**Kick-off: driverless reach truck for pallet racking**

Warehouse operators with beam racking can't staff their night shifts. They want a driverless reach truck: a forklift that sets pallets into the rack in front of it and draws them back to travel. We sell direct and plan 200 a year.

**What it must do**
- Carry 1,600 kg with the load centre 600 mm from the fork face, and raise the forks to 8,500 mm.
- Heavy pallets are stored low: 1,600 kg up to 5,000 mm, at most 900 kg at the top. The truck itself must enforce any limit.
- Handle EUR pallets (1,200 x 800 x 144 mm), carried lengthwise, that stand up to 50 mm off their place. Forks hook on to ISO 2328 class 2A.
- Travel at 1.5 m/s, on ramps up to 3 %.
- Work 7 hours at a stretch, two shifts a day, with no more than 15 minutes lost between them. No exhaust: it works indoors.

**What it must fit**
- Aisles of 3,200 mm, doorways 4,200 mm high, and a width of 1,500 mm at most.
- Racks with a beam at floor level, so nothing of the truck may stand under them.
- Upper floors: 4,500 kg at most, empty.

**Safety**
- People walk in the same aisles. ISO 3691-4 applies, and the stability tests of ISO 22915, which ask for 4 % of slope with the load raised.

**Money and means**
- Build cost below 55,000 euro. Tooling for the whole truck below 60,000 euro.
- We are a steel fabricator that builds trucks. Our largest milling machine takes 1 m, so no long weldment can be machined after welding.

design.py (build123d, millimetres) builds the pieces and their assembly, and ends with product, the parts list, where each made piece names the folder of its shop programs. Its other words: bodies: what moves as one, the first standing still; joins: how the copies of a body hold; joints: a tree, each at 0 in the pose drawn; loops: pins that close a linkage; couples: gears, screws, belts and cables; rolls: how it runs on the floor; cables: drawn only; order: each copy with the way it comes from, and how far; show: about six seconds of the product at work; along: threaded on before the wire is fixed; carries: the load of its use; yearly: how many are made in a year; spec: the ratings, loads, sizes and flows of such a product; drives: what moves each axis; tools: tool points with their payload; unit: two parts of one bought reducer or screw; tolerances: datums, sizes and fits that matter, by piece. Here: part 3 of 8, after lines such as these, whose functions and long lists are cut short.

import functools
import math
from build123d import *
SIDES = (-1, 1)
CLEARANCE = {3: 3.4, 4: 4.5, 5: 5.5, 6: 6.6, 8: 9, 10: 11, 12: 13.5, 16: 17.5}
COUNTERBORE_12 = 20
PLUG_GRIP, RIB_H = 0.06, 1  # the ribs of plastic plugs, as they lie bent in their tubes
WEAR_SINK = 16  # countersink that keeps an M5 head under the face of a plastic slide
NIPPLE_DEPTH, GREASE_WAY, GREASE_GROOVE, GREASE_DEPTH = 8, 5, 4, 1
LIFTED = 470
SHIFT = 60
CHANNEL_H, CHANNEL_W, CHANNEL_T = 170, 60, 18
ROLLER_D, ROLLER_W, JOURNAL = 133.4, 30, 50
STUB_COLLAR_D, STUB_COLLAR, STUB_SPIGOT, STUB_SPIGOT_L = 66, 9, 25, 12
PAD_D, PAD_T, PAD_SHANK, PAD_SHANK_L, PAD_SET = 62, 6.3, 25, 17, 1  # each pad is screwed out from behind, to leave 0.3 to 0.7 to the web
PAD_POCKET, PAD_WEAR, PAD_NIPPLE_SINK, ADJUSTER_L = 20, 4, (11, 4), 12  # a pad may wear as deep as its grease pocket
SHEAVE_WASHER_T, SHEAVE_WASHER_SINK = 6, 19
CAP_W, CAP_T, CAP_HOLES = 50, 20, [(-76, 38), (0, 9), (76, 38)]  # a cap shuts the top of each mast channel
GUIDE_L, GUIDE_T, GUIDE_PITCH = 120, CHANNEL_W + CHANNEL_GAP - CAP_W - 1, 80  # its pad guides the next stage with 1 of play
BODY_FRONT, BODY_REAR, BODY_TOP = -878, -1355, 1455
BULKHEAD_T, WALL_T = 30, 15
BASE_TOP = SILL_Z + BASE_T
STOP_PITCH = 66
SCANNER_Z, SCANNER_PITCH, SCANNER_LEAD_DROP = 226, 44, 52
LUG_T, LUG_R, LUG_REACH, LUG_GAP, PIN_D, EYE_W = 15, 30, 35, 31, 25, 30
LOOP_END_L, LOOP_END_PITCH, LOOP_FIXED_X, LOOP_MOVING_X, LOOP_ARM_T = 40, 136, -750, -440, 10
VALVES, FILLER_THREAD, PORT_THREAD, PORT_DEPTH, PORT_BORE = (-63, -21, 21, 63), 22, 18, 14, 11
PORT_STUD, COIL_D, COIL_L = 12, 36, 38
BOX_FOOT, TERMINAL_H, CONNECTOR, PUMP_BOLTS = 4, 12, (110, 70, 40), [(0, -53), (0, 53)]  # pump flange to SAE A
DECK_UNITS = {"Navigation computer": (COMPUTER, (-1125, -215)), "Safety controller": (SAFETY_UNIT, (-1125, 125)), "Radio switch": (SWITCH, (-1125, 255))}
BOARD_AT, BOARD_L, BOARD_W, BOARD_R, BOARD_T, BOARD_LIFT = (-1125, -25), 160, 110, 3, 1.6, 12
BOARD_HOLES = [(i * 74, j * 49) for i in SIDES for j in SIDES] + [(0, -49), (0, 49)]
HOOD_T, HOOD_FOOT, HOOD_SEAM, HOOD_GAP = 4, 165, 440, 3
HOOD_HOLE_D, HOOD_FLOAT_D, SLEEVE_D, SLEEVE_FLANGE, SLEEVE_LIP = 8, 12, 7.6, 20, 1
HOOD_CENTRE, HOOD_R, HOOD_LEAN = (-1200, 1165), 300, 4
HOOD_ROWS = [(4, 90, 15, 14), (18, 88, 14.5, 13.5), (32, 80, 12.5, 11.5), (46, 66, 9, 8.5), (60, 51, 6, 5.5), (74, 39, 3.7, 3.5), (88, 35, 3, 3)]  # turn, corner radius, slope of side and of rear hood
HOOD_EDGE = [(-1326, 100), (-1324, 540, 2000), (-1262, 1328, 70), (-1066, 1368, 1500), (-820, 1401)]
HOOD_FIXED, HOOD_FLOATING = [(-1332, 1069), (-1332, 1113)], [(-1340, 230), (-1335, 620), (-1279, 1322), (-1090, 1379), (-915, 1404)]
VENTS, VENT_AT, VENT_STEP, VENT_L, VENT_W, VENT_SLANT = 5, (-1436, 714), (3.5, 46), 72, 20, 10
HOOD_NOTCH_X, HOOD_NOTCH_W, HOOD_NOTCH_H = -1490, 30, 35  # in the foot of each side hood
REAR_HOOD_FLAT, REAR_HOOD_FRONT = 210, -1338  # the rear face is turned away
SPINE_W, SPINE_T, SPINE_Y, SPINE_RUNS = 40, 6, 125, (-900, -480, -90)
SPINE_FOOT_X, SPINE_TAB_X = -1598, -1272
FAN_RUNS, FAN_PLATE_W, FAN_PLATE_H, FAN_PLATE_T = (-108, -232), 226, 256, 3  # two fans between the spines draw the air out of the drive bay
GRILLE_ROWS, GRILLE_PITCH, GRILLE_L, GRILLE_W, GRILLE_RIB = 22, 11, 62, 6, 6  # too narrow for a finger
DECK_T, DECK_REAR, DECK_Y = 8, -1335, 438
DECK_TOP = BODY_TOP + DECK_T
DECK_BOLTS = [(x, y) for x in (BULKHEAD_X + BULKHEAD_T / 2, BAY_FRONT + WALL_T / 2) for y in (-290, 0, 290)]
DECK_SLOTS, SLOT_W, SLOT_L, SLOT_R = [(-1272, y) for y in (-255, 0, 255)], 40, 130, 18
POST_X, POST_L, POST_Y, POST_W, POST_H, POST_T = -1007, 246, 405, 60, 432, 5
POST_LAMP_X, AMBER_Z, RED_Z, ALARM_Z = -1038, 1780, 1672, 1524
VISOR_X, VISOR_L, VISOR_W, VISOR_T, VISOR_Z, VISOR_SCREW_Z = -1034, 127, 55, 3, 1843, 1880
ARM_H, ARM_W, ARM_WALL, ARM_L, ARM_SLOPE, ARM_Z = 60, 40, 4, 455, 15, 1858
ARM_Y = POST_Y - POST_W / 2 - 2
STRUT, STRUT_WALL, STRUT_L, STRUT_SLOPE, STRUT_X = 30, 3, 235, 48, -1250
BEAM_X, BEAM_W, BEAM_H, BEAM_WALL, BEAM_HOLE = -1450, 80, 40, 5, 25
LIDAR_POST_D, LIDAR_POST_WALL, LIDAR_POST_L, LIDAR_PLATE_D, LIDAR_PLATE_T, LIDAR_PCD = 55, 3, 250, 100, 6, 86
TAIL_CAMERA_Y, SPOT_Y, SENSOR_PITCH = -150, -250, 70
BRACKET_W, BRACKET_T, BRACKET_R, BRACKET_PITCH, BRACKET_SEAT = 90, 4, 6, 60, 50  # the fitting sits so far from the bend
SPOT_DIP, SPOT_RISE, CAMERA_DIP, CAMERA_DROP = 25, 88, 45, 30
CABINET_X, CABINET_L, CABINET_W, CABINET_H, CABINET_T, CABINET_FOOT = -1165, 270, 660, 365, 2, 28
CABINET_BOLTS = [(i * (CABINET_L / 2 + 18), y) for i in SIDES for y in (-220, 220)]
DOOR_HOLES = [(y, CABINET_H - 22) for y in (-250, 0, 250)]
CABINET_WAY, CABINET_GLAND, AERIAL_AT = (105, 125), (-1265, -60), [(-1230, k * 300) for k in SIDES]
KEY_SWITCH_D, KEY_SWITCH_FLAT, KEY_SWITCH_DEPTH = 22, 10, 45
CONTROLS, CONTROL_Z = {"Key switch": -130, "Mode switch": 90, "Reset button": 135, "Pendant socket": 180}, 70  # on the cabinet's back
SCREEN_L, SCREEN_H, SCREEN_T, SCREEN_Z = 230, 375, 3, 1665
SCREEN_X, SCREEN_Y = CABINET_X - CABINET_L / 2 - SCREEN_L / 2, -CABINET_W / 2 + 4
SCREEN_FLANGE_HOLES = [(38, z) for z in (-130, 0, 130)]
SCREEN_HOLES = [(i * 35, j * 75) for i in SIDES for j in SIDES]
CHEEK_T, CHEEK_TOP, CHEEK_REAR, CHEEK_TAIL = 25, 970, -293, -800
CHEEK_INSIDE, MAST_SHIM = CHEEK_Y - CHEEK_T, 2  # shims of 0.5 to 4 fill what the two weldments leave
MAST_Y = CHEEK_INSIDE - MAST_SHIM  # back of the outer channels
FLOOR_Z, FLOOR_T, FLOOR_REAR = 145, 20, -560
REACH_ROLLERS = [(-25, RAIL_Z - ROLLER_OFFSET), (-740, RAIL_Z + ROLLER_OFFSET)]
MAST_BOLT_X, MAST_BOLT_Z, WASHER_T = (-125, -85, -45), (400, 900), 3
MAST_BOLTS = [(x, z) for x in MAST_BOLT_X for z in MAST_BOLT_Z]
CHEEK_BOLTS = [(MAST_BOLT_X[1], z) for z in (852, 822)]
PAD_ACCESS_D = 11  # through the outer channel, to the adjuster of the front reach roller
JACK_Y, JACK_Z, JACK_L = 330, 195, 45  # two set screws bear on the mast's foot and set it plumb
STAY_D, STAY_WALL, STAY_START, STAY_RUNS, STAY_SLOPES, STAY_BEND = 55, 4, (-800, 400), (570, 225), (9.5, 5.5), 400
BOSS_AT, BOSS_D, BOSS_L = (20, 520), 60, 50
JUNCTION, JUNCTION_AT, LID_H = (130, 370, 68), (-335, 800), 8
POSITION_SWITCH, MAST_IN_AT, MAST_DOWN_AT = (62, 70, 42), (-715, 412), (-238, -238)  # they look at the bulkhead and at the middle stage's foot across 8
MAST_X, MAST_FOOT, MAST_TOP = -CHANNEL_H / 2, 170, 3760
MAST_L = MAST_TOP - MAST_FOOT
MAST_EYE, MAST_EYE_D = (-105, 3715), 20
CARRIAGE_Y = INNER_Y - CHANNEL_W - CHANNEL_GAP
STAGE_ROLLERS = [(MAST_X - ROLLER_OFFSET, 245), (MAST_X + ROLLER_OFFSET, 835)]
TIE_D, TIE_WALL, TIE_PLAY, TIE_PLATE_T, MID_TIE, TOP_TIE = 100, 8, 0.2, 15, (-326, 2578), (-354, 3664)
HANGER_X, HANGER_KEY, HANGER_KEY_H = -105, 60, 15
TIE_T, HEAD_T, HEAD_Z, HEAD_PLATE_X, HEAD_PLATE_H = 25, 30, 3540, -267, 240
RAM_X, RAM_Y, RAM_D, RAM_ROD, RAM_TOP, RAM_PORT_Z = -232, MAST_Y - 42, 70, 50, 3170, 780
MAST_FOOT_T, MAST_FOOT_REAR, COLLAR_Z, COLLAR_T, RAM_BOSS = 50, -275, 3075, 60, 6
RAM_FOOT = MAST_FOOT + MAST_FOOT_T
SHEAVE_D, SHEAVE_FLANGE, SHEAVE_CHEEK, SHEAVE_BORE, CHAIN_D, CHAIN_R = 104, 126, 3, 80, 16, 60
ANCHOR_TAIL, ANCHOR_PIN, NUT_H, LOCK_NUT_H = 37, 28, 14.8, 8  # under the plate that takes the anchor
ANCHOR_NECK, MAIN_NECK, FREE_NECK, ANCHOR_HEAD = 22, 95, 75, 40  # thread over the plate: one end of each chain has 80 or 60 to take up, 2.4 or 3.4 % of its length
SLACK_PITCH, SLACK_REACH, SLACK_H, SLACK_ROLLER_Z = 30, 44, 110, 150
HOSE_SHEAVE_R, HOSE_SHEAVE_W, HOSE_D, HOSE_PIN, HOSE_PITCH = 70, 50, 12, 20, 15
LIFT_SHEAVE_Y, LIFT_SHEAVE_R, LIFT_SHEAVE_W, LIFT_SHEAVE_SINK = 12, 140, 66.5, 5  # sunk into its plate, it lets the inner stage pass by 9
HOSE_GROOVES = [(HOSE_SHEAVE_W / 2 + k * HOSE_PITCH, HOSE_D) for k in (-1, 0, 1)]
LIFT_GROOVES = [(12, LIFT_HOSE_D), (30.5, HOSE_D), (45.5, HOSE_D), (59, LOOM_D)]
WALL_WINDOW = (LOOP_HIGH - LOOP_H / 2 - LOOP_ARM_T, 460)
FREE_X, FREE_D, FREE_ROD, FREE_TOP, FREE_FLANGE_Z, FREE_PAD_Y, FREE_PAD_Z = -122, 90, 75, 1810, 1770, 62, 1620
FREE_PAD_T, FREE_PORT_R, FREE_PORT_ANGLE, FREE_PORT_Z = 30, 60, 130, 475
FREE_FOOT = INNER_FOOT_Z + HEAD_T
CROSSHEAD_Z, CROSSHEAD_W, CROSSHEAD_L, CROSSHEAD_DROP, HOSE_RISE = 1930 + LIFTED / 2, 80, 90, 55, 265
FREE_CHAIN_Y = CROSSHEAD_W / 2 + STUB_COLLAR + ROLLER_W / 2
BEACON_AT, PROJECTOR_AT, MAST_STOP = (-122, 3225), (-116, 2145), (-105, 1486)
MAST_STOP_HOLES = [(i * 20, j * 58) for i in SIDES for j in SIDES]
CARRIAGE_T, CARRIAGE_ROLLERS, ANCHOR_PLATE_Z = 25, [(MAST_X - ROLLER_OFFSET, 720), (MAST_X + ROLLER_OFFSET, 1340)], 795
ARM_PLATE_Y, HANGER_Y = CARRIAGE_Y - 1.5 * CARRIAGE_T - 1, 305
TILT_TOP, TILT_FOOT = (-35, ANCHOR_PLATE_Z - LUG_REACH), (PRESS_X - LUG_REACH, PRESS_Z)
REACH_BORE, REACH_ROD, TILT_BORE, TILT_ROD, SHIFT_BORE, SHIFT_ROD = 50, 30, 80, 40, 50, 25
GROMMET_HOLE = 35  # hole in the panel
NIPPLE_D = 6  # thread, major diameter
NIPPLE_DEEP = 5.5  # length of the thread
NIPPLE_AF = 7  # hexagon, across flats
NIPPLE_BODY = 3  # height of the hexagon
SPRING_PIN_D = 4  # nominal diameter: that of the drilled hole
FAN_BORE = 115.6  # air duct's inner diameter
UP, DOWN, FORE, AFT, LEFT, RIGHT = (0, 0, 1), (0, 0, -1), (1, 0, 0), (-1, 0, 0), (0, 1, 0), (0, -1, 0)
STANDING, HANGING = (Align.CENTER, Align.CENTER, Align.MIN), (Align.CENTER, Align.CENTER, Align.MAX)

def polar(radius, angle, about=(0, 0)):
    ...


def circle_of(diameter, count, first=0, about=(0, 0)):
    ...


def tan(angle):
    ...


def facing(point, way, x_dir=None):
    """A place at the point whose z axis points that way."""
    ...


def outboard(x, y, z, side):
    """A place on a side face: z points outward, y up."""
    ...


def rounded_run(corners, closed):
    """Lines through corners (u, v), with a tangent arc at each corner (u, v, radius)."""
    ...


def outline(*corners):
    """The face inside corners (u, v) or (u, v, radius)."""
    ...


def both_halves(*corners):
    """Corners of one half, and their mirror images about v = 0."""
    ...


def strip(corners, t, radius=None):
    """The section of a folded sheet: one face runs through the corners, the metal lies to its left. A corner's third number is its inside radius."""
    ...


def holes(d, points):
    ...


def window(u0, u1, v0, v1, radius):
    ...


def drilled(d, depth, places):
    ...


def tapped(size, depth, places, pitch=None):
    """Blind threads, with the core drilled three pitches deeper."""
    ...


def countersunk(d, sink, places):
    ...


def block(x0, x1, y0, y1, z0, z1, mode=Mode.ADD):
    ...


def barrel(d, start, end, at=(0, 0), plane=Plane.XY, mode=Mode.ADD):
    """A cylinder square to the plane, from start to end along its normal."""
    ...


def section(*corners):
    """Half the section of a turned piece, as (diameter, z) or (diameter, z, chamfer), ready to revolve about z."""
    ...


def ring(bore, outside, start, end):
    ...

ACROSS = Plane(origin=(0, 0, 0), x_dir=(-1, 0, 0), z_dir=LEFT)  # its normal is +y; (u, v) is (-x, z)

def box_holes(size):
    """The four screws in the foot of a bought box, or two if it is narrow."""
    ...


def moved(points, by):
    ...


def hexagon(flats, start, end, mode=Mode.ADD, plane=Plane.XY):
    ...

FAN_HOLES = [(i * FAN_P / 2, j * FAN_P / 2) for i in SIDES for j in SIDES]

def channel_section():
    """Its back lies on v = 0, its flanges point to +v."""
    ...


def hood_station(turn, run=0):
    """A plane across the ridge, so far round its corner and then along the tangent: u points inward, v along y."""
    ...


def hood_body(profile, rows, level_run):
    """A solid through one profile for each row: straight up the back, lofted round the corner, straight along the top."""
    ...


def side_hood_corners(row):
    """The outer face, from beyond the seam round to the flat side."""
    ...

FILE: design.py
def vent_centres():
    return [(VENT_AT[0] + k * VENT_STEP[0], VENT_AT[1] + k * VENT_STEP[1]) for k in range(VENTS)]


def hood_notch():
    with BuildSketch(mode=Mode.PRIVATE) as notch:
        with Locations((HOOD_NOTCH_X, HOOD_FOOT)):
            RectangleRounded(HOOD_NOTCH_W, 2 * HOOD_NOTCH_H, 8)
    return notch.sketch


@functools.cache
def make_left_hood():
    with BuildPart() as hood:
        add(hood_body(lambda row: strip(side_hood_corners(row)[::-1], HOOD_T), HOOD_ROWS, 400))
        block(-1700, BODY_FRONT, HOOD_SEAM + HOOD_GAP, 700, HOOD_FOOT, 1600, Mode.INTERSECT)
        with BuildSketch(Plane.XZ):
            add(outline(*HOOD_EDGE, (HOOD_EDGE[-1][0], HOOD_EDGE[0][1])))
            with Locations(*vent_centres()):
                SlotOverall(VENT_L, VENT_W, rotation=VENT_SLANT)
            with Locations(*HOOD_FIXED):
                Circle(HOOD_HOLE_D / 2)
            with Locations(*HOOD_FLOATING):
                Circle(HOOD_FLOAT_D / 2)
            add(hood_notch())
        extrude(amount=-700, mode=Mode.SUBTRACT)
    return hood.part


def make_right_hood():
    with BuildPart() as hood:
        add(make_left_hood())
        mirror(about=Plane.XZ, mode=Mode.REPLACE)
    return hood.part


def rear_hood_corners(row):
    """The outer face: a flat middle, and flanks that fall away to beyond the seams."""
    outward = lambda y: (y - HOOD_SEAM) * tan(row[3])
    half = [(outward(HOOD_SEAM + 30), HOOD_SEAM + 30), (outward(REAR_HOOD_FLAT), REAR_HOOD_FLAT, 60 / tan(row[3] / 2))]
    return both_halves(*half)


SPINE_FACE = (REAR_HOOD_FLAT - HOOD_SEAM) * tan(HOOD_ROWS[0][3]) + HOOD_T  # the hood's inner face, from the ridge


def on_spine(run, depth=0, y=0):
    return hood_station(HOOD_LEAN, run).from_local_coords((SPINE_FACE + depth, 0, 0)) + Vector(0, y, 0)


def spine_screws(depth, y=0):
    return [facing(on_spine(run, depth, y), -hood_station(HOOD_LEAN).x_dir) for run in SPINE_RUNS]


def on_hood(run, depth):
    """A place on the rear hood's middle line: z points forward, x to the left and y up."""
    return facing(on_spine(run, depth), hood_station(HOOD_LEAN).x_dir, LEFT)


FAN_MIDDLE = sum(FAN_RUNS) / 2
# On the hood's outer face, from the middle of its grille. Of the two middle screws one has a round hole, and one a level slot
REAR_FACE = on_hood(FAN_MIDDLE, -HOOD_T)
REAR_FIXED, REAR_SLOT = ((s * SPINE_Y, SPINE_RUNS[1] - FAN_MIDDLE) for s in SIDES)
REAR_FLOATING = [(s * SPINE_Y, run - FAN_MIDDLE) for s in SIDES for run in SPINE_RUNS[::2]]
GRILLE = [(s * (GRILLE_L + GRILLE_RIB) / 2, (k - (GRILLE_ROWS - 1) / 2) * GRILLE_PITCH) for s in SIDES for k in range(GRILLE_ROWS)]


def make_rear_hood():
    with BuildPart() as hood:
        add(hood_body(lambda row: strip(rear_hood_corners(row), HOOD_T), HOOD_ROWS[:-1], 0))
        block(-1700, REAR_HOOD_FRONT, -HOOD_SEAM, HOOD_SEAM, HOOD_FOOT, 1600, Mode.INTERSECT)
        with BuildSketch(Plane(REAR_FACE)):
            with Locations(REAR_FIXED):
                Circle(HOOD_HOLE_D / 2)
            with Locations(REAR_SLOT):
                SlotOverall(HOOD_FLOAT_D, HOOD_HOLE_D)
            with Locations(*REAR_FLOATING):
                Circle(HOOD_FLOAT_D / 2)
            with Locations(*GRILLE):
                SlotOverall(GRILLE_L, GRILLE_W)
        extrude(amount=2 * HOOD_T, both=True, mode=Mode.SUBTRACT)
    return hood.part


def make_fan_plate():
    """It is welded across the two spines."""
    with BuildPart() as plate:
        with BuildSketch():
            RectangleRounded(FAN_PLATE_W, FAN_PLATE_H, 5)
            for middle in ((0, run - FAN_MIDDLE) for run in FAN_RUNS):
                holes(FAN_BORE, [middle])
                holes(CLEARANCE[4], moved(FAN_HOLES, middle))
        extrude(amount=FAN_PLATE_T)
    return plate.part


def make_hood_spine():
    knee = on_spine(-20)
    heel = knee.X - (knee.Z - BASE_TOP) * tan(HOOD_LEAN)
    with BuildPart() as spine:
        path = [(SPINE_TAB_X + 14, BODY_TOP), (SPINE_TAB_X - 28, BODY_TOP), (knee.X, knee.Z), (heel, BASE_TOP), (SPINE_FOOT_X + 12, BASE_TOP)]
        extrude(Plane.XZ * strip(path, SPINE_T, 10), SPINE_W / 2, both=True)
        drilled(6, SPINE_T, spine_screws(0) + [Pos(SPINE_TAB_X, 0, BODY_TOP)])
        drilled(CLEARANCE[6], SPINE_T, [Pos(SPINE_FOOT_X, 0, BASE_TOP + SPINE_T)])
    return spine.part


# ---------------------------------------------------------------- deck, sensor frame and cabinet

AMBER_PITCH, RED_PITCH, ALARM_PITCH = 124, 76, 136
POST_FITTINGS = [(AMBER_Z, AMBER_PITCH), (RED_Z, RED_PITCH), (ALARM_Z, ALARM_PITCH)]


def make_deck():
    with BuildPart() as plate:
        with BuildSketch():
            add(outline(*both_halves((DECK_REAR, DECK_Y, 20), (BODY_FRONT, DECK_Y, 10))))
            holes(CLEARANCE[6], DECK_BOLTS + [(SPINE_TAB_X, s * SPINE_Y) for s in SIDES])
            holes(6, moved(CABINET_BOLTS, (CABINET_X, 0)))
            holes(3, moved(BOARD_HOLES, BOARD_AT))
            for size, middle in DECK_UNITS.values():
                holes(5, moved(box_holes(size), middle))
            for x, y in DECK_SLOTS:
                window(x - SLOT_W / 2, x + SLOT_W / 2, y - SLOT_L / 2, y + SLOT_L / 2, SLOT_R)
        extrude(amount=DECK_T)
    return plate.part


@functools.cache
def make_left_post():
    half, x = POST_L / 2, POST_LAMP_X - POST_X
    with BuildPart() as post:
        extrude(strip([(half, -POST_W), (half, 0), (-half, 0), (-half, -POST_W)], POST_T, 8), POST_H)
        for z, pitch in POST_FITTINGS:
            drilled(5, POST_T, [outboard(x + k * pitch / 2, 0, z - DECK_TOP, 1) for k in SIDES])
            drilled(14, POST_T, [outboard(x, 0, z - DECK_TOP, 1)])
        drilled(8, POST_T, [outboard(VISOR_X - POST_X, 0, VISOR_SCREW_Z - DECK_TOP, 1)])
    return post.part


def make_right_post():
    with BuildPart() as post:
        add(make_left_post())
        mirror(about=Plane.XZ, mode=Mode.REPLACE)
    return post.part


def make_post_cap():
    with BuildPart() as cap:
        with BuildSketch():
            RectangleRounded(POST_L + 4, POST_W + 4, 8)
        extrude(amount=POST_T)
    return cap.part


def make_lamp_visor():
    """Shields the amber lamp from above; its top edge lies under the post's cap, which keeps it from turning. z points outward."""
    top = DECK_TOP + POST_H - VISOR_Z - 0.5
    with BuildPart() as visor:
        extrude(Plane.YZ * strip([(0, VISOR_W), (0, 0), (top, 0)], VISOR_T, 2 * VISOR_T), VISOR_L / 2, both=True)
        drilled(CLEARANCE[8], VISOR_T, [Pos(0, VISOR_SCREW_Z - VISOR_Z, VISOR_T)])
    return visor.part


def box_tube(width, height, wall):
    """The section of a rectangular tube."""
    with BuildSketch() as tube:
        RectangleRounded(width, height, 2 * wall)
        RectangleRounded(width - 2 * wall, height - 2 * wall, wall, mode=Mode.SUBTRACT)
    return tube.sketch


def mitred_tube(width, height, wall, length, mitre):
    with BuildPart() as tube:
        extrude(Plane.XY.offset(-width) * box_tube(width, height, wall), length + width)
        split(bisect_by=Plane(origin=(0, 0, 0), z_dir=(-tan(mitre), 0, 1)))
    return tube.part


def make_frame_arm():
    return mitred_tube(ARM_H, ARM_W, ARM_WALL, ARM_L, ARM_SLOPE)


def make_frame_strut():
    return mitred_tube(STRUT, STRUT, STRUT_WALL, STRUT_L, STRUT_SLOPE - 90)


def tube_plug(width, height, wall):
    with BuildPart() as plug:
        with BuildSketch():
            RectangleRounded(width, height, 2 * wall)
        extrude(amount=4)
        with BuildSketch():
            RectangleRounded(width - 2 * (wall + RIB_H), height - 2 * (wall + RIB_H), wall - RIB_H)
        extrude(amount=-14)
        with BuildSketch(*[Plane.XY.offset(z) for z in (-12, -8, -4)]):
            RectangleRounded(width - 2 * wall + PLUG_GRIP, height - 2 * wall + PLUG_GRIP, wall)
        extrude(amount=1.5)
    return plug.part


def ribbed(hole, length, ribs):
    """The outside of a plastic shank that is pushed into the hole, from its tip up to z = 0."""
    core, tip = hole - 2 * RIB_H, hole + PLUG_GRIP
    return [(core, -length), *(c for z in ribs for c in ((core, z - 1), (tip, z), (tip, z + 1.5), (core, z + 1.5))), (core, 0)]


def round_plug(d, wall):
    with BuildPart() as plug:
        revolve(section((0, -14), *ribbed(d - 2 * wall, 14, (-12, -8, -4)), (d, 0), (d, 4, 1.5), (0, 4)), Axis.Z)
    return plug.part


def cable_bushing(hole, length, ribs):
    with BuildPart() as bushing:
        revolve(section((hole - 6, -length), *ribbed(hole, length, ribs), (hole + 6, 0), (hole + 6, 2), (hole - 6, 2, 1)), Axis.Z)
    return bushing.part


def make_slot_grommet():
    with BuildPart() as grommet:
        with BuildSketch(Plane.XY.offset(-DECK_T - 2), Plane.XY):
            RectangleRounded(SLOT_W + 6, SLOT_L + 6, SLOT_R + 3)
        extrude(amount=2)
        with BuildSketch():
            RectangleRounded(SLOT_W, SLOT_L, SLOT_R)
        extrude(amount=-DECK_T)
        with BuildSketch():
            RectangleRounded(SLOT_W - 4, SLOT_L - 4, SLOT_R - 2)
        extrude(amount=2 * DECK_T, both=True, mode=Mode.SUBTRACT)
    return grommet.part


def flanged_sleeve(bore, d, length, flange, lip):
    """Its flange lies on z = 0."""
    with BuildPart() as sleeve:
        revolve(section((bore, -length), (d, -length), (d, 0), (flange, 0), (flange, lip), (bore, lip)), Axis.Z)
    return sleeve.part


def make_frame_beam():
    with BuildPart() as beam:
        extrude(Plane.XZ * box_tube(BEAM_W, BEAM_H, BEAM_WALL), ARM_Y - ARM_W / 2, both=True)
        drilled(BEAM_HOLE, BEAM_H, [Pos(0, 0, BEAM_H / 2)])
        drilled(5, BEAM_WALL, [facing((-BEAM_W / 2, y + k * BRACKET_PITCH / 2, 0), AFT) for y in (SPOT_Y, TAIL_CAMERA_Y) for k in SIDES])
    return beam.part


# From the middle of the beam's rear face, as the corner of each bracket's rear face and the slope of its shelf
SPOT_BEND, CAMERA_BEND = ((-BRACKET_T, SPOT_RISE), SPOT_DIP), ((-BRACKET_T, -CAMERA_DROP), 180 + CAMERA_DIP)


def bracket_seat(corner, slope):
    """The face that the fitting stands on; y points the way it looks."""
    x, z = polar(BRACKET_SEAT, slope, corner)
    normal = polar(1, 90 + slope % 180)
    return facing((x, 0, z), (normal[0], 0, normal[1]), LEFT)


def sensor_bracket(corner, slope):
    """A leg on the beam, and a sloping shelf with the fitting on its upper face."""
    path = [(-BRACKET_T, math.copysign(14, -corner[1])), corner, polar(BRACKET_SEAT + 25, slope, corner)]
    with BuildPart() as bracket:
        extrude(Plane.XZ * strip(path[::-1] if corner[1] > 0 else path, BRACKET_T, BRACKET_R), BRACKET_W / 2, both=True)
        drilled(CLEARANCE[5], BRACKET_T, [facing((0, k * BRACKET_PITCH / 2, 0), FORE) for k in SIDES])
        drilled(5, BRACKET_T, [bracket_seat(corner, slope) * Pos(*p) for p in circle_of(SENSOR_PITCH, 2)])
    return bracket.part


def make_lidar_post():
    return ring(LIDAR_POST_D - 2 * LIDAR_POST_WALL, LIDAR_POST_D, 0, LIDAR_POST_L)


def make_lidar_plate():
    with BuildPart() as plate:
        with BuildSketch():
            Circle(LIDAR_PLATE_D / 2)
            holes(25, [(0, 0)])
            holes(5, circle_of(LIDAR_PCD, 3))
        extrude(amount=LIDAR_PLATE_T)
    return plate.part


def make_lidar():
    with BuildPart() as lidar:
        revolve(section((0, 0), (LIDAR_PLATE_D, 0), (LIDAR_PLATE_D, BOX_FOOT), (72, BOX_FOOT), (72, 42, 2), (0, 42)), Axis.Z)
        drilled(CLEARANCE[5], BOX_FOOT, [Pos(*p, BOX_FOOT) for p in circle_of(LIDAR_PCD, 3)])
    return lidar.part


def make_lidar_window():
    with BuildPart() as head:
        revolve(section((0, 42), (66, 42), (66, 96, 6), (0, 96)), Axis.Z)
    return head.part


def foot_plate(pitch, width):
    """The foot of a bought fitting, with a screw hole at each end."""
    with BuildSketch() as foot:
        SlotOverall(pitch + 16, width)
        holes(CLEARANCE[5], circle_of(pitch, 2))
    return foot.sketch


def make_camera():
    """A depth camera on a foot; it looks along +y."""
    with BuildPart() as camera:
        extrude(foot_plate(SENSOR_PITCH, 40), BOX_FOOT)
        block(-26, 26, -30, 45, BOX_FOOT, 54)
        fillet(camera.edges().filter_by(Axis.Y).group_by(Axis.Z)[-1], 8)
        for x in (-12, 12):
            barrel(18, 42, 45, (x, 30), ACROSS, Mode.SUBTRACT)
    return camera.part


def make_spot_lamp():
    with BuildPart() as lamp:
        extrude(foot_plate(SENSOR_PITCH, 40), BOX_FOOT)
        block(-14, 14, -15, 40, BOX_FOOT, 70)
        barrel(80, 35, 115, (0, 90), ACROSS)
        barrel(68, 110, 115, (0, 90), ACROSS, Mode.SUBTRACT)
    return lamp.part


CABINET_HOLES = [facing((CABINET_L / 2 - CABINET_T, *p), FORE) for p in DOOR_HOLES] + [facing((-CABINET_L / 2, *p), AFT) for p in moved(SCREEN_FLANGE_HOLES, (SCREEN_Y, SCREEN_Z - DECK_TOP))]


WELD_NUT_HOLE, WELD_NUT_PILOT = 7, 0.7


def make_weld_nut():  # DIN 929 M5; its pilot centres it in the sheet's hole
    with BuildPart() as nut:
        hexagon(10, -4, 0)
        barrel(WELD_NUT_HOLE - 0.1, 0, WELD_NUT_PILOT)
        barrel(5, -4, WELD_NUT_PILOT, mode=Mode.SUBTRACT)
    return nut.part


CONTROL_HOLES = {name: facing((-CABINET_L / 2, y, CONTROL_Z), AFT, RIGHT) for name, y in CONTROLS.items()}


def key_section(play):
    """The flat keeps the switch from turning with its key."""
    with BuildSketch(mode=Mode.PRIVATE) as neck:
        Circle((KEY_SWITCH_D + play) / 2)
        split(bisect_by=Plane.YZ.offset(KEY_SWITCH_FLAT + play / 2), keep=Keep.BOTTOM)
    return neck.sketch


def make_key_switch():
    """With its key in it, drawn as one."""
    with BuildPart() as switch:
        extrude(key_section(0), -KEY_SWITCH_DEPTH)
        revolve(section((0, 0), (30, 0), (30, 9, 1.5), (0, 9)), Axis.Z)
        extrude(Plane.YZ * outline((-4, 9), (4, 9), (4, 22), (12, 22, 5), (12, 42, 7), (-12, 42, 7), (-12, 22, 5), (-4, 22)), 1, both=True)
    return switch.part


def make_reset_button():
    """Its lit cap is drawn as one with it."""
    with BuildPart() as button:
        extrude(key_section(0), -KEY_SWITCH_DEPTH)
        revolve(section((0, 0), (30, 0), (30, 11, 1.5), (24, 11), (24, 8), (22, 8), (22, 10, 0.5), (0, 10)), Axis.Z)
    return button.part


def make_pendant_socket():
    """With its dust cap on, drawn as one."""
    with BuildPart() as socket:
        extrude(key_section(0), -KEY_SWITCH_DEPTH)
        revolve(section((0, 0), (30, 0), (30, 3), (24, 3), (24, 6), (28, 6), (28, 20, 2), (0, 20)), Axis.Z)
    return socket.part


def make_key_switch_nut():
    with BuildPart() as nut:
        hexagon(27, 0, 5)
        barrel(KEY_SWITCH_D, 0, 5, mode=Mode.SUBTRACT)
    return nut.part


def make_cabinet():
    half, lip = CABINET_L / 2, CABINET_L / 2 - CABINET_T
    with BuildPart() as cover:
        path = [(lip, CABINET_H - 35), (lip, CABINET_H), (-half, CABINET_H), (-half, CABINET_T), (-half - CABINET_FOOT, CABINET_T)]
        extrude(Plane.XZ * strip(path, CABINET_T, 3), CABINET_W / 2, both=True)
        drilled(CLEARANCE[6], CABINET_T, [Pos(*p, CABINET_T) for p in CABINET_BOLTS[:2]])
        drilled(WELD_NUT_HOLE, CABINET_T, CABINET_HOLES)
        drilled(GROMMET_HOLE, CABINET_T, [Pos(CABINET_GLAND[0] - CABINET_X, CABINET_GLAND[1], CABINET_H)])
        drilled(12, CABINET_T, [Pos(x - CABINET_X, y, CABINET_H) for x, y in AERIAL_AT])
        for place in CONTROL_HOLES.values():
            extrude(Plane(place) * key_section(0.3), -CABINET_T, mode=Mode.SUBTRACT)
    return cover.part

def make_cabinet_door():
    half = CABINET_L / 2
    with BuildPart() as door:
        extrude(Plane.XZ * strip([(half + CABINET_FOOT, CABINET_T), (half, CABINET_T), (half, CABINET_H - 6)], CABINET_T, 3), CABINET_W / 2, both=True)
        drilled(CLEARANCE[6], CABINET_T, [Pos(*p, CABINET_T) for p in CABINET_BOLTS[2:]])
        drilled(CLEARANCE[5], CABINET_T, [facing((half, *p), FORE) for p in DOOR_HOLES])
    return door.part


def make_cabinet_end():
    half, top = CABINET_L / 2 - CABINET_T, CABINET_H - CABINET_T
    with BuildPart() as plate:
        with BuildSketch(Plane.XZ):
            add(outline((-half, 1), (half - CABINET_T, 1), (half - CABINET_T, top, 3), (-half, top, 3)))
            with Locations((85, 245)):
                with GridLocations(0, 18, 1, 10):
                    SlotOverall(60, 6, mode=Mode.SUBTRACT)  # vents behind the posts
            holes(GROMMET_HOLE, [CABINET_WAY])
        extrude(amount=CABINET_T / 2, both=True)
    return plate.part


def make_screen_bracket():
    half = SCREEN_L / 2
    with BuildPart() as bracket:
        extrude(strip([(-half, 24), (-half, 0), (half, 0), (half, 55)], SCREEN_T, 3), SCREEN_H / 2, both=True)
        drilled(CLEARANCE[5], SCREEN_T, [outboard(x, 0, z, -1) for x, z in SCREEN_HOLES])
        drilled(CLEARANCE[5], SCREEN_T, [facing((half, *p), FORE) for p in SCREEN_FLANGE_HOLES])
        drilled(7, SCREEN_T, [outboard(x, 0, z, -1) for x, z in [(0, 0)] + circle_of(28, 6) + circle_of(56, 12)])  # the screen's loudspeaker
    return bracket.part


def make_touch_screen():
    with BuildPart() as screen:
        with BuildSketch():
            RectangleRounded(SCREEN_L - 20, 320, 8)
        extrude(amount=48)
        block(-90, 90, -135, 135, 46, 48, Mode.SUBTRACT)
        drilled(5, 10, [facing((*p, 0), DOWN) for p in SCREEN_HOLES])
    return screen.part


def make_aerial():
    with BuildPart() as aerial:
        revolve(section((0, -14), (12, -14), (12, 0), (24, 0), (24, 20), (14, 26), (11, 150, 2), (0, 150)), Axis.Z)
    return aerial.part


def make_aerial_nut():
    with BuildPart() as nut:
        hexagon(18, 0, 6)
        barrel(12, 0, 6, mode=Mode.SUBTRACT)
    return nut.part


def make_io_board():
    with BuildPart() as board:
        with BuildSketch():
            RectangleRounded(BOARD_L, BOARD_W, BOARD_R)
            holes(3.2, BOARD_HOLES)
        extrude(amount=BOARD_T)
    return board.part


def make_board_standoff():
    with BuildPart() as standoff:
        hexagon(5.5, 0, BOARD_LIFT)
        barrel(3, -6, 0)
        drilled(3, 7, [Pos(0, 0, BOARD_LIFT)])
    return standoff.part


def make_amber_lamp():
    with BuildPart() as lamp:
        extrude(foot_plate(AMBER_PITCH, 24), BOX_FOOT)
        revolve(Plane.XZ * outline((0, 0), (53, 0), (53, 45, 25), (0, 50)), Axis.Z)
    return lamp.part


def make_red_lamp():
    with BuildPart() as lamp:
        extrude(foot_plate(RED_PITCH, 20), BOX_FOOT)
        block(-30, 30, -28, 28, 0, 55)
        fillet(lamp.edges().group_by(Axis.Z)[-1], 8)
    return lamp.part


def make_voice_alarm():
    with BuildPart() as alarm:
        extrude(foot_plate(ALARM_PITCH, 20), BOX_FOOT)
        block(-60, 60, -40, 42, 0, 110)
        fillet(alarm.edges().group_by(Axis.Z)[-1], 6)
        with Locations((0, 0, 110)):
            with GridLocations(0, 12, 1, 5):
                Box(84, 4, 4, mode=Mode.SUBTRACT)
    return alarm.part


def make_stop_collar():
    with BuildPart() as collar:
        revolve(section((0, -50), (40, -50), (40, 0), (84, 0), (84, BOX_FOOT), (54, BOX_FOOT), (54, 22), (48, 22), (48, 11), (0, 11)), Axis.Z)
        drilled(CLEARANCE[5], BOX_FOOT, [Pos(*p, BOX_FOOT) for p in circle_of(STOP_PITCH, 2)])
    return collar.part


def make_stop_head():
    with BuildPart() as head:
        revolve(Plane.XZ * outline((0, 0), (9, 0), (9, 9), (20, 9), (20, 28, 9), (0, 28)), Axis.Z)
    return head.part


def make_stop_station():
    with BuildPart() as station:
        with BuildSketch():
            RectangleRounded(60, 132, 6)
            holes(CLEARANCE[5], MAST_STOP_HOLES)
        extrude(amount=BOX_FOOT)
        with BuildSketch():
            RectangleRounded(70, 76, 8)
        extrude(amount=52)
    return station.part


def make_scanner():
    """It hangs head down from two screws; z points the way it looks."""
    with BuildPart() as scanner:
        with BuildSketch():
            RectangleRounded(62, 22, 5)
            holes(CLEARANCE[6], circle_of(SCANNER_PITCH, 2))
        extrude(amount=8)
        extrude(Plane.XZ.offset(10) * outline((-40, 0), (40, 0), (40, 80, 25), (-40, 80, 25)), 54)
    return scanner.part


def make_scanner_window():
    with BuildPart() as head:
        with Locations(Plane.XZ.offset(64).location * Pos(0, 42)):
            Cone(36, 28, 28, align=STANDING)
    return head.part


def make_rail_buffer():
    with BuildPart() as buffer:
        revolve(section((0, -11), (8, -11), (8, 0), (30, 0), (30, 30, 3), (0, 30)), Axis.Z)
    return buffer.part


# ---------------------------------------------------------------- rollers and sheaves


STUB_TOP = STUB_COLLAR + ROLLER_W - 0.2
ROLLER_SEAT, PAD_SEAT = JOURNAL + 0.03, PAD_SHANK + 0.04  # both are pressed in; the adjuster pushes the pad along its bore


def stub_outside(journal):
    spigot = STUB_SPIGOT - 0.2
    return [(spigot, -STUB_SPIGOT_L, 1), (spigot, 0), (STUB_COLLAR_D, 0), (STUB_COLLAR_D, STUB_COLLAR, 3), (journal, STUB_COLLAR), (journal, STUB_TOP, 1)]


def make_roller_stub():
    """Its bore guides the thrust pad, and the thread behind it takes the pad's adjuster and lock screw."""
    floor = STUB_TOP - PAD_SHANK_L
    with BuildPart() as stub:
        revolve(section((16, -STUB_SPIGOT_L), *stub_outside(ROLLER_SEAT), (PAD_SHANK, STUB_TOP, 0.5), (PAD_SHANK, floor), (16, floor)), Axis.Z)
    return stub.part


def make_thrust_pad():
    """Takes the side thrust on the channel's web; its shank points to +z. Grease runs from a nipple in the shank to the pocket in its face."""
    (sink, depth), end = PAD_NIPPLE_SINK, PAD_SHANK_L
    with BuildPart() as pad:
        revolve(section((PAD_POCKET, -PAD_T), (PAD_D, -PAD_T, 1.5), (PAD_D, 0), (PAD_SEAT, 0), (PAD_SEAT, end, 1), (sink, end), (sink, end - depth), (NIPPLE_D, end - depth),
                        (NIPPLE_D, end - depth - NIPPLE_DEPTH), (GREASE_WAY, end - depth - NIPPLE_DEPTH), (GREASE_WAY, PAD_WEAR - PAD_T), (PAD_POCKET, PAD_WEAR - PAD_T)), Axis.Z)
    return pad.part


def make_pad_adjuster():
    """A hollow set screw: the key, and the grease gun's needle, pass right through it."""
    with BuildPart() as screw:
        revolve(section((0, -ADJUSTER_L), (16, -ADJUSTER_L, 0.6), (16, 0, 0.6), (0, 0)), Axis.Z)
        hexagon(8, -ADJUSTER_L, 0, Mode.SUBTRACT)
    return screw.part


def make_flush_nipple():  # DIN 3405 A
    with BuildPart() as nipple:
        barrel(NIPPLE_D, -NIPPLE_DEEP, 0)
        hexagon(NIPPLE_AF, 0, NIPPLE_BODY)
        revolve(section((0, 1), (2, 1), (6, NIPPLE_BODY), (0, NIPPLE_BODY)), Axis.Z, mode=Mode.SUBTRACT)
    return nipple.part


def make_sheave_stub():
    with BuildPart() as stub:
        revolve(section((0, -STUB_SPIGOT_L), *stub_outside(JOURNAL - 0.02), (0, STUB_TOP)), Axis.Z)
        tapped(8, 16, [Pos(0, 0, STUB_TOP)])
    return stub.part


def make_sheave_washer():
    """Holds a sheave's bearing on its stub."""
    top, sink = SHEAVE_WASHER_T, SHEAVE_WASHER_SINK
    with BuildPart() as washer:
        revolve(section((CLEARANCE[8], 0), (PAD_D, 0), (PAD_D, top, 1), (sink, top), (CLEARANCE[8], top - (sink - CLEARANCE[8]) / 2)), Axis.Z)
    return washer.part


def bearing_inner(race):
    with BuildPart() as inner:
        revolve(section((JOURNAL, 0, 1), (64, 0), (64, 6), (race, 6), (race, ROLLER_W - 6), (64, ROLLER_W - 6), (64, ROLLER_W), (JOURNAL, ROLLER_W, 1)), Axis.Z)
    return inner.part


def bearing_outer(race, diameter, edge):
    with BuildPart() as outer:
        revolve(section((68, 0.5), (diameter, 0.5, edge), (diameter, ROLLER_W - 0.5, edge), (68, ROLLER_W - 0.5), (68, ROLLER_W - 5.95), (race + 0.1, ROLLER_W - 5.95),
                        (race + 0.1, 5.95), (68, 5.95)), Axis.Z)
    return outer.part


SHEAVE_SEAT, HOSE_RIM = SHEAVE_BORE - 0.06, 9  # the rims stand so far over the middle of the lines


def make_chain_sheave():
    with BuildPart() as sheave:
        revolve(section((SHEAVE_SEAT, 0.5), (76, 0.5), (76, -2), (SHEAVE_FLANGE, -2, 1), (SHEAVE_FLANGE, SHEAVE_CHEEK), (SHEAVE_D, SHEAVE_CHEEK),
                        (SHEAVE_D, ROLLER_W - SHEAVE_CHEEK), (SHEAVE_FLANGE, ROLLER_W - SHEAVE_CHEEK),
                        (SHEAVE_FLANGE, ROLLER_W + 2, 1), (SHEAVE_SEAT, ROLLER_W + 2, 1)), Axis.Z)
    return sheave.part


def hose_groove(radius, z, d):
    """Where a line's groove begins and ends, and its root's diameter."""
    return z - d / 2 - 0.25, z + d / 2 + 0.25, 2 * radius - d - 0.5


def grooved_sheave(radius, width, lines):
    rim = 2 * (radius + HOSE_RIM)
    grooves = [c for start, end, root in (hose_groove(radius, *line) for line in lines) for c in ((rim, start), (root, start), (root, end), (rim, end))]
    with BuildPart() as sheave:
        revolve(section((HOSE_PIN + 0.3, 0), (rim, 0, 1), *grooves, (rim, width, 1), (34, width), (34, 39.5), (HOSE_PIN + 0.3, 39.5)), Axis.Z)
    return sheave.part


def make_hose_sheave():
    return grooved_sheave(HOSE_SHEAVE_R, HOSE_SHEAVE_W, HOSE_GROOVES)


def make_lift_hose_sheave():
    return grooved_sheave(LIFT_SHEAVE_R, LIFT_SHEAVE_W, LIFT_GROOVES)


def make_shoulder_screw():  # ISO 7379, 20 x 40, M16; its shoulder seats on z = 0
    with BuildPart() as screw:
        revolve(section((0, -22), (16, -22, 1), (16, 0), (HOSE_PIN, 0), (HOSE_PIN, 40), (30, 40), (30, 54, 1), (0, 54)), Axis.Z)
        hexagon(10, 46, 54, Mode.SUBTRACT)
    return screw.part


def make_chain_anchor(grip, neck):
    """The plate that takes it lies under z = 0. It hangs on a nut, a lock nut and a cross pin."""
    with BuildPart() as anchor:
        barrel(16, -grip - ANCHOR_TAIL, neck)
        block(-11, 11, -11, 11, neck, neck + ANCHOR_HEAD)
        chamfer(anchor.edges().group_by(Axis.Z)[-1], 4)
        barrel(SPRING_PIN_D, -8, 8, (0, -grip - ANCHOR_PIN), ACROSS, Mode.SUBTRACT)
    return anchor.part


def make_slack_switch():
    """Its roller leans on the taut chain, which runs up at y = SLACK_REACH."""
    roller = SLACK_REACH - CHAIN_D / 2 - 9
    with BuildPart() as switch:
        extrude(foot_plate(SLACK_PITCH, 24), BOX_FOOT)
        block(-9, 9, -14, 14, 0, SLACK_H)
        extrude(Plane.YZ * outline((4, SLACK_H - 5), (13, SLACK_H - 8), (roller + 4, SLACK_ROLLER_Z - 2), (roller - 4, SLACK_ROLLER_Z + 2)), 2, both=True)
        barrel(18, -7, 7, (roller, SLACK_ROLLER_Z), Plane.YZ)
    return switch.part


# ---------------------------------------------------------------- cylinders


def cylinder_eye(x, neck):
    barrel(50, -EYE_W / 2, EYE_W / 2, (x, 0), Plane.XZ)
    block(x, x + neck, -EYE_W / 2, EYE_W / 2, -15, 15)
    barrel(6.5, -33, -20, (x, 0))  # greases the hardened bush in the eye
    barrel(PIN_D + 0.1, -EYE_W / 2, EYE_W / 2, (x, 0), Plane.XZ, Mode.SUBTRACT)


def eye_barrel(outside, bore, rod, length, gland):
    """The barrel of a double-acting cylinder along x, from its rear pin; the ports face +y."""
    with BuildPart() as tube:
        barrel(outside, 34, length, plane=Plane.YZ)
        cylinder_eye(0, 36)
        for x in (50, length - 18):
            barrel(22, 0, -outside / 2 - 10, (x, 0), Plane.XZ)
        barrel(bore + 0.1, 48, length - gland, plane=Plane.YZ, mode=Mode.SUBTRACT)
        barrel(rod + 0.1, 48, length, plane=Plane.YZ, mode=Mode.SUBTRACT)
    return tube.part


def eye_rod(bore, rod, piston, pin):
    with BuildPart() as ram:
        barrel(bore, *piston, plane=Plane.YZ)
        barrel(rod, piston[0], pin - 31, plane=Plane.YZ)
        cylinder_eye(pin, -33)
    return ram.part


TILT_LENGTH = math.dist(TILT_TOP, TILT_FOOT)
RAM_PORTS = [outboard(0, RAM_D / 2 + RAM_BOSS, RAM_PORT_Z - RAM_FOOT, s) for s in SIDES]
FREE_PAD_HOLES = [facing((FREE_PAD_T - CHANNEL_H - FREE_X, s * FREE_PAD_Y, FREE_PAD_Z - FREE_FOOT), FORE) for s in SIDES]


def make_main_ram():
    length = RAM_TOP - RAM_FOOT
    with BuildPart() as tube:
        revolve(section((0, -18), (24.8, -18, 1), (24.8, 0), (RAM_D, 0, 2), (RAM_D, length, 3), (RAM_ROD + 0.1, length), (RAM_ROD + 0.1, length - 40), (58, length - 40), (58, 15), (0, 15)), Axis.Z)
        with Locations(*RAM_PORTS):
            Cylinder(14, RAM_BOSS + 4, align=HANGING)
        drilled(PORT_THREAD, PORT_STUD + 3, RAM_PORTS)
    return tube.part


def make_main_rod():
    top = HEAD_Z - RAM_FOOT
    with BuildPart() as rod:
        revolve(section((0, 15), (57.9, 15), (57.9, 55), (RAM_ROD, 55), (RAM_ROD, top, 2), (0, top)), Axis.Z)
        drilled(16, 30, [Pos(0, 0, top)])
    return rod.part


def make_burst_valve():
    with BuildPart() as valve:
        barrel(PORT_THREAD, -PORT_STUD, 0)
        hexagon(27, 0, 10)
        block(-20, 20, -65, 20, 10, 32)
    return valve.part


def make_test_coupling():
    with BuildPart() as coupling:
        revolve(section((0, -PORT_STUD), (PORT_THREAD, -PORT_STUD), (PORT_THREAD, 0), (16, 10), (20, 10), (20, 30, 2), (0, 30)), Axis.Z)
        hexagon(24, 0, 8)
    return coupling.part


def make_free_ram():
    length, flange = FREE_TOP - FREE_FOOT, FREE_FLANGE_Z - FREE_FOOT
    with BuildPart() as tube:
        barrel(FREE_D, 0, length)
        with BuildSketch(Plane.XY.offset(flange - TIE_T)):  # takes the fixed ends of the chains
            add(outline(*both_halves((-CHAIN_R - 14, FREE_CHAIN_Y + 20, 10), (-CHAIN_R + 25, FREE_CHAIN_Y + 20), (0, FREE_D / 2 - 2))))
            holes(CLEARANCE[16], [(-CHAIN_R, s * FREE_CHAIN_Y) for s in SIDES])
        extrude(amount=TIE_T)
        block(-CHANNEL_H - FREE_X, FREE_PAD_T - CHANNEL_H - FREE_X, -75, 75, FREE_PAD_Z - FREE_FOOT - 20, FREE_PAD_Z - FREE_FOOT + 20)
        barrel(30, 20, FREE_PORT_R, (0, FREE_PORT_Z - FREE_FOOT), Plane.YZ.rotated((0, 0, FREE_PORT_ANGLE)))  # port with its hose burst valve
        barrel(FREE_ROD + 3.1, 30, length - 50, mode=Mode.SUBTRACT)
        barrel(FREE_ROD + 0.1, 30, length, mode=Mode.SUBTRACT)
        drilled(CLEARANCE[10], FREE_PAD_T, FREE_PAD_HOLES)
        drilled(16, 24, [facing((0, 0, 0), DOWN)])
    return tube.part


def make_free_rod():
    """It hangs from its shoulder, under the crosshead."""
    foot = FREE_FOOT + 30 + LIFTED / 2 - CROSSHEAD_Z + CROSSHEAD_DROP
    with BuildPart() as rod:
        revolve(section((0, foot), (FREE_ROD + 3, foot), (FREE_ROD + 3, foot + 40), (FREE_ROD, foot + 40), (FREE_ROD, 0, 2), (24, 0), (24, 28, 1), (0, 28)), Axis.Z)
        barrel(FREE_ROD - 20, foot, -40, mode=Mode.SUBTRACT)
    return rod.part


SHIFT_BASE_Y, SHIFT_ROD_Y, SHIFT_PORTS, SHIFT_D = ARM_PLATE_Y - CARRIAGE_T / 2, -HANGER_Y + CARRIAGE_T / 2, (42, 215), SHIFT_BORE + 10


def make_shift_barrel():
    with BuildPart() as tube:
        revolve(section((0, 0), (SHIFT_D, 0, 1), (SHIFT_D, 235, 1), (SHIFT_ROD + 0.1, 235), (SHIFT_ROD + 0.1, 134 + SHIFT), (SHIFT_BORE + 0.1, 134 + SHIFT), (SHIFT_BORE + 0.1, 104 - SHIFT), (0, 104 - SHIFT)), Axis.Z)
        drilled(12, 22, [facing((0, 0, 0), DOWN)])
        for z in SHIFT_PORTS:
            barrel(14, -SHIFT_D / 2 - 8, -SHIFT_D / 2 + 3, (0, z), Plane.YZ)
    return tube.part


def make_shift_rod():
    end = SHIFT_BASE_Y - SHIFT_ROD_Y
    with BuildPart() as rod:
        revolve(section((0, 104), (SHIFT_BORE, 104), (SHIFT_BORE, 134), (SHIFT_ROD, 134), (SHIFT_ROD, end, 0.5), (0, end)), Axis.Z)
        drilled(12, 22, [Pos(0, 0, end)])
    return rod.part


# ---------------------------------------------------------------- reach carriage


def hanger_key(play, depth):
    """The hanger's tapered key, and the notch that it is lowered into."""
    half = HANGER_KEY / 2 + play
    return [(-half, 0), (depth / 2 - half, -depth), (half - depth / 2, -depth), (half, 0)]


def make_carriage_cheek():
    with BuildPart() as cheek:
        with BuildSketch(Plane.XZ):
            add(outline((CHEEK_TAIL, 200, 25), (FLOOR_REAR - 20, FLOOR_Z - 10), (55, FLOOR_Z - 10, 30), (55, 555, 20), (0, 600, 40), (0, CHEEK_TOP, 10),
                        *moved(hanger_key(0.5, HANGER_KEY_H + 1)[::-1], (HANGER_X, CHEEK_TOP)), (CHEEK_REAR - 10, CHEEK_TOP, 10),
                        (CHEEK_REAR - 10, 365, 60), (-630, 365, 60), (-700, 435, 30), (CHEEK_TAIL, 425, 25)))
            window(-268, -143, 690, 868, 25)
            holes(STUB_SPIGOT, REACH_ROLLERS)
            holes(CLEARANCE[16], MAST_BOLTS)
            holes(CLEARANCE[12], CHEEK_BOLTS)
            holes(12, [BOSS_AT])
            holes(5, moved(box_holes(POSITION_SWITCH), MAST_IN_AT))
        extrude(amount=CHEEK_T / 2, both=True)
    return cheek.part


def make_carriage_floor():
    with BuildPart() as plate:
        extrude(outline(*both_halves((FLOOR_REAR + 120, 200, 60), (FLOOR_REAR, CHEEK_INSIDE - 70, 30), (FLOOR_REAR, CHEEK_INSIDE), (-10, CHEEK_INSIDE), (-10, CARRIAGE_Y + 10, 10), (-165, CARRIAGE_Y + 10, 25))), FLOOR_T)
    return plate.part


def make_carriage_wall():
    foot, half = FLOOR_Z + FLOOR_T, CHEEK_INSIDE
    with BuildPart() as wall:
        with BuildSketch(Plane.YZ):
            add(outline((-half, foot), (half, foot), (half, CHEEK_TOP), (250, CHEEK_TOP, 20), (250, 640, 40), (-250, 640, 40), (-250, 1020, 20), (-half + 12, 1020, 10), (-half + 12, CHEEK_TOP), (-half, CHEEK_TOP)))
            window(-250, 250, *WALL_WINDOW, 40)
            holes(5, moved(box_holes(JUNCTION), JUNCTION_AT))
            holes(16, [(s * JACK_Y, JACK_Z) for s in SIDES])
        extrude(amount=WALL_T)
    return wall.part


def make_energy_chain_arm():
    """It lies on the sill of the wall's window, and carries the chain's moving end."""
    with BuildPart() as plate:
        with BuildSketch():
            add(outline(*both_halves((LOOP_MOVING_X - LOOP_END_L / 2, LOOP_END_PITCH / 2 + 12, 8), (CHEEK_REAR + WALL_T, LOOP_END_PITCH / 2 + 12))))
            holes(6, circle_of(LOOP_END_PITCH, 2, 90, (LOOP_MOVING_X, 0)))
        extrude(amount=LOOP_ARM_T)
    return plate.part


def make_mast_shim():
    with BuildPart() as shim:
        with BuildSketch(Plane.XZ):
            add(outline(*[(i * 65, z, 5) for i, z in ((-1, 30), (-1, -95), (1, -95), (1, 30))]))
            holes(20, [(x - MAST_X, 0) for x in MAST_BOLT_X])
            holes(16, moved(CHEEK_BOLTS, (-MAST_X, -MAST_BOLT_Z[1])))
        extrude(amount=MAST_SHIM / 2, both=True)
    return shim.part


def stay_corners():
    knee = polar(STAY_RUNS[0], STAY_SLOPES[0])
    return [(0, 0), (*knee, STAY_BEND), polar(STAY_RUNS[1], STAY_SLOPES[1], knee)]


def make_carriage_stay():
    way = polar(1, STAY_SLOPES[0])
    with BuildPart() as tube:
        with BuildSketch(Plane(origin=(0, 0, 0), z_dir=(way[0], 0, way[1]))):
            Circle(STAY_D / 2)
            Circle(STAY_D / 2 - STAY_WALL, mode=Mode.SUBTRACT)
        sweep(path=Plane.XZ * rounded_run(stay_corners(), False))
    return tube.part


def make_stay_boss():
    with BuildPart() as boss:
        revolve(section((CLEARANCE[12], 0), (BOSS_D, 0, 1), (BOSS_D, BOSS_L + 12, 6), (COUNTERBORE_12, BOSS_L + 12), (COUNTERBORE_12, BOSS_L), (CLEARANCE[12], BOSS_L)), Axis.Z)
    return boss.part


# ---------------------------------------------------------------- mast stages

BEACON_PITCH, PROJECTOR_PITCH = 60, 90
MAST_FITTING_HOLES = moved(circle_of(BEACON_PITCH, 2), (BEACON_AT[0], BEACON_AT[1] - 22)) + moved(circle_of(PROJECTOR_PITCH, 2, 90), PROJECTOR_AT) + moved(MAST_STOP_HOLES, MAST_STOP)


def on_web(points):
    """Places on a channel's back, from points (x, z) of the truck."""
    return [outboard(x - MAST_X, 0, z - MAST_FOOT, -1) for x, z in points]


@functools.cache
def make_right_outer_channel():
    with BuildPart() as channel:
        extrude(channel_section(), MAST_L)
        drilled(16, CHANNEL_T, on_web(MAST_BOLTS))
        drilled(12, CHANNEL_T, on_web(CHEEK_BOLTS))
        drilled(5, CHANNEL_T, on_web(MAST_FITTING_HOLES))
        drilled(PAD_ACCESS_D, CHANNEL_T, on_web(REACH_ROLLERS[:1]))
        drilled(MAST_EYE_D, CHANNEL_T, on_web([MAST_EYE]))
        tapped(8, 18, [Pos(*p, MAST_L) for p in CAP_HOLES])
    return channel.part


def make_left_outer_channel():
    with BuildPart() as channel:
        add(make_right_outer_channel())
        mirror(about=Plane.YZ, mode=Mode.REPLACE)
    return channel.part


def make_right_stage_channel():
    with BuildPart() as channel:
        extrude(channel_section(), MAST_L)
        drilled(STUB_SPIGOT, CHANNEL_T, on_web(STAGE_ROLLERS))
        tapped(8, 18, [Pos(*p, MAST_L) for p in CAP_HOLES])
    return channel.part


def make_left_stage_channel():
    with BuildPart() as channel:
        add(make_right_stage_channel())
        mirror(about=Plane.YZ, mode=Mode.REPLACE)
    return channel.part


GUIDE_FACE = facing((0, CAP_W, CAP_T / 2), LEFT, FORE)


def make_stage_cap():
    """The rollers that run in the channel stop under it."""
    with BuildPart() as cap:
        block(-CHANNEL_H / 2, CHANNEL_H / 2, 0, CAP_W, 0, CAP_T)
        drilled(CLEARANCE[8], CAP_T, [Pos(*p, CAP_T) for p in CAP_HOLES])
        tapped(5, 15, [GUIDE_FACE * Pos(*p) for p in circle_of(GUIDE_PITCH, 2)])
    return cap.part


def make_guide_pad():
    with BuildPart() as pad:
        Box(GUIDE_L, CAP_T, GUIDE_T, align=STANDING)
        countersunk(5, WEAR_SINK, [Pos(*p, GUIDE_T) for p in circle_of(GUIDE_PITCH, 2)])
    return pad.part


def make_top_tie_plate():
    with BuildPart() as plate:
        with BuildSketch(Plane.XZ):
            add(outline((-423, 3417, 30), (-147, 3417, 10), (-25, 3553, 10), (-25, 3625, 10), (-160, 3745, 10), (-423, 3745, 60)))
            holes(TIE_D + TIE_PLAY, [TOP_TIE])
        extrude(amount=TIE_PLATE_T / 2, both=True)
    return plate.part


def make_mid_tie_plate():
    with BuildPart() as plate:
        with BuildSketch(Plane.XZ):
            add(outline((-395, 2512, 60), (-160, 2463, 60), (-38, 2463, 30), (-38, 2695, 30), (-160, 2695, 60), (-395, 2644, 60)))
            holes(TIE_D + TIE_PLAY, [MID_TIE])
        extrude(amount=TIE_PLATE_T / 2, both=True)
    return plate.part


TIE_HALF = MAST_Y + TIE_PLATE_T + 5


def make_tie_tube():
    """A crane's sling goes round the upper one."""
    return ring(TIE_D - 2 * TIE_WALL, TIE_D, -TIE_HALF, TIE_HALF)


def make_tie_cap():
    with BuildPart() as cap:
        with BuildSketch():
            Circle((TIE_D - TIE_PLAY) / 2 - TIE_WALL)
            holes(6, [(0, 0)])  # vents the tube
        extrude(amount=6)
    return cap.part


def make_mast_hanger():
    with BuildPart() as hanger:
        extrude(Plane.XZ * outline((-62, 0), *hanger_key(0, HANGER_KEY_H), (62, 0), (36, 110, 20), (-36, 110, 20)), CHEEK_T / 2, both=True)
    return hanger.part


OUTER_TIP_Y = MAST_Y - CHANNEL_W
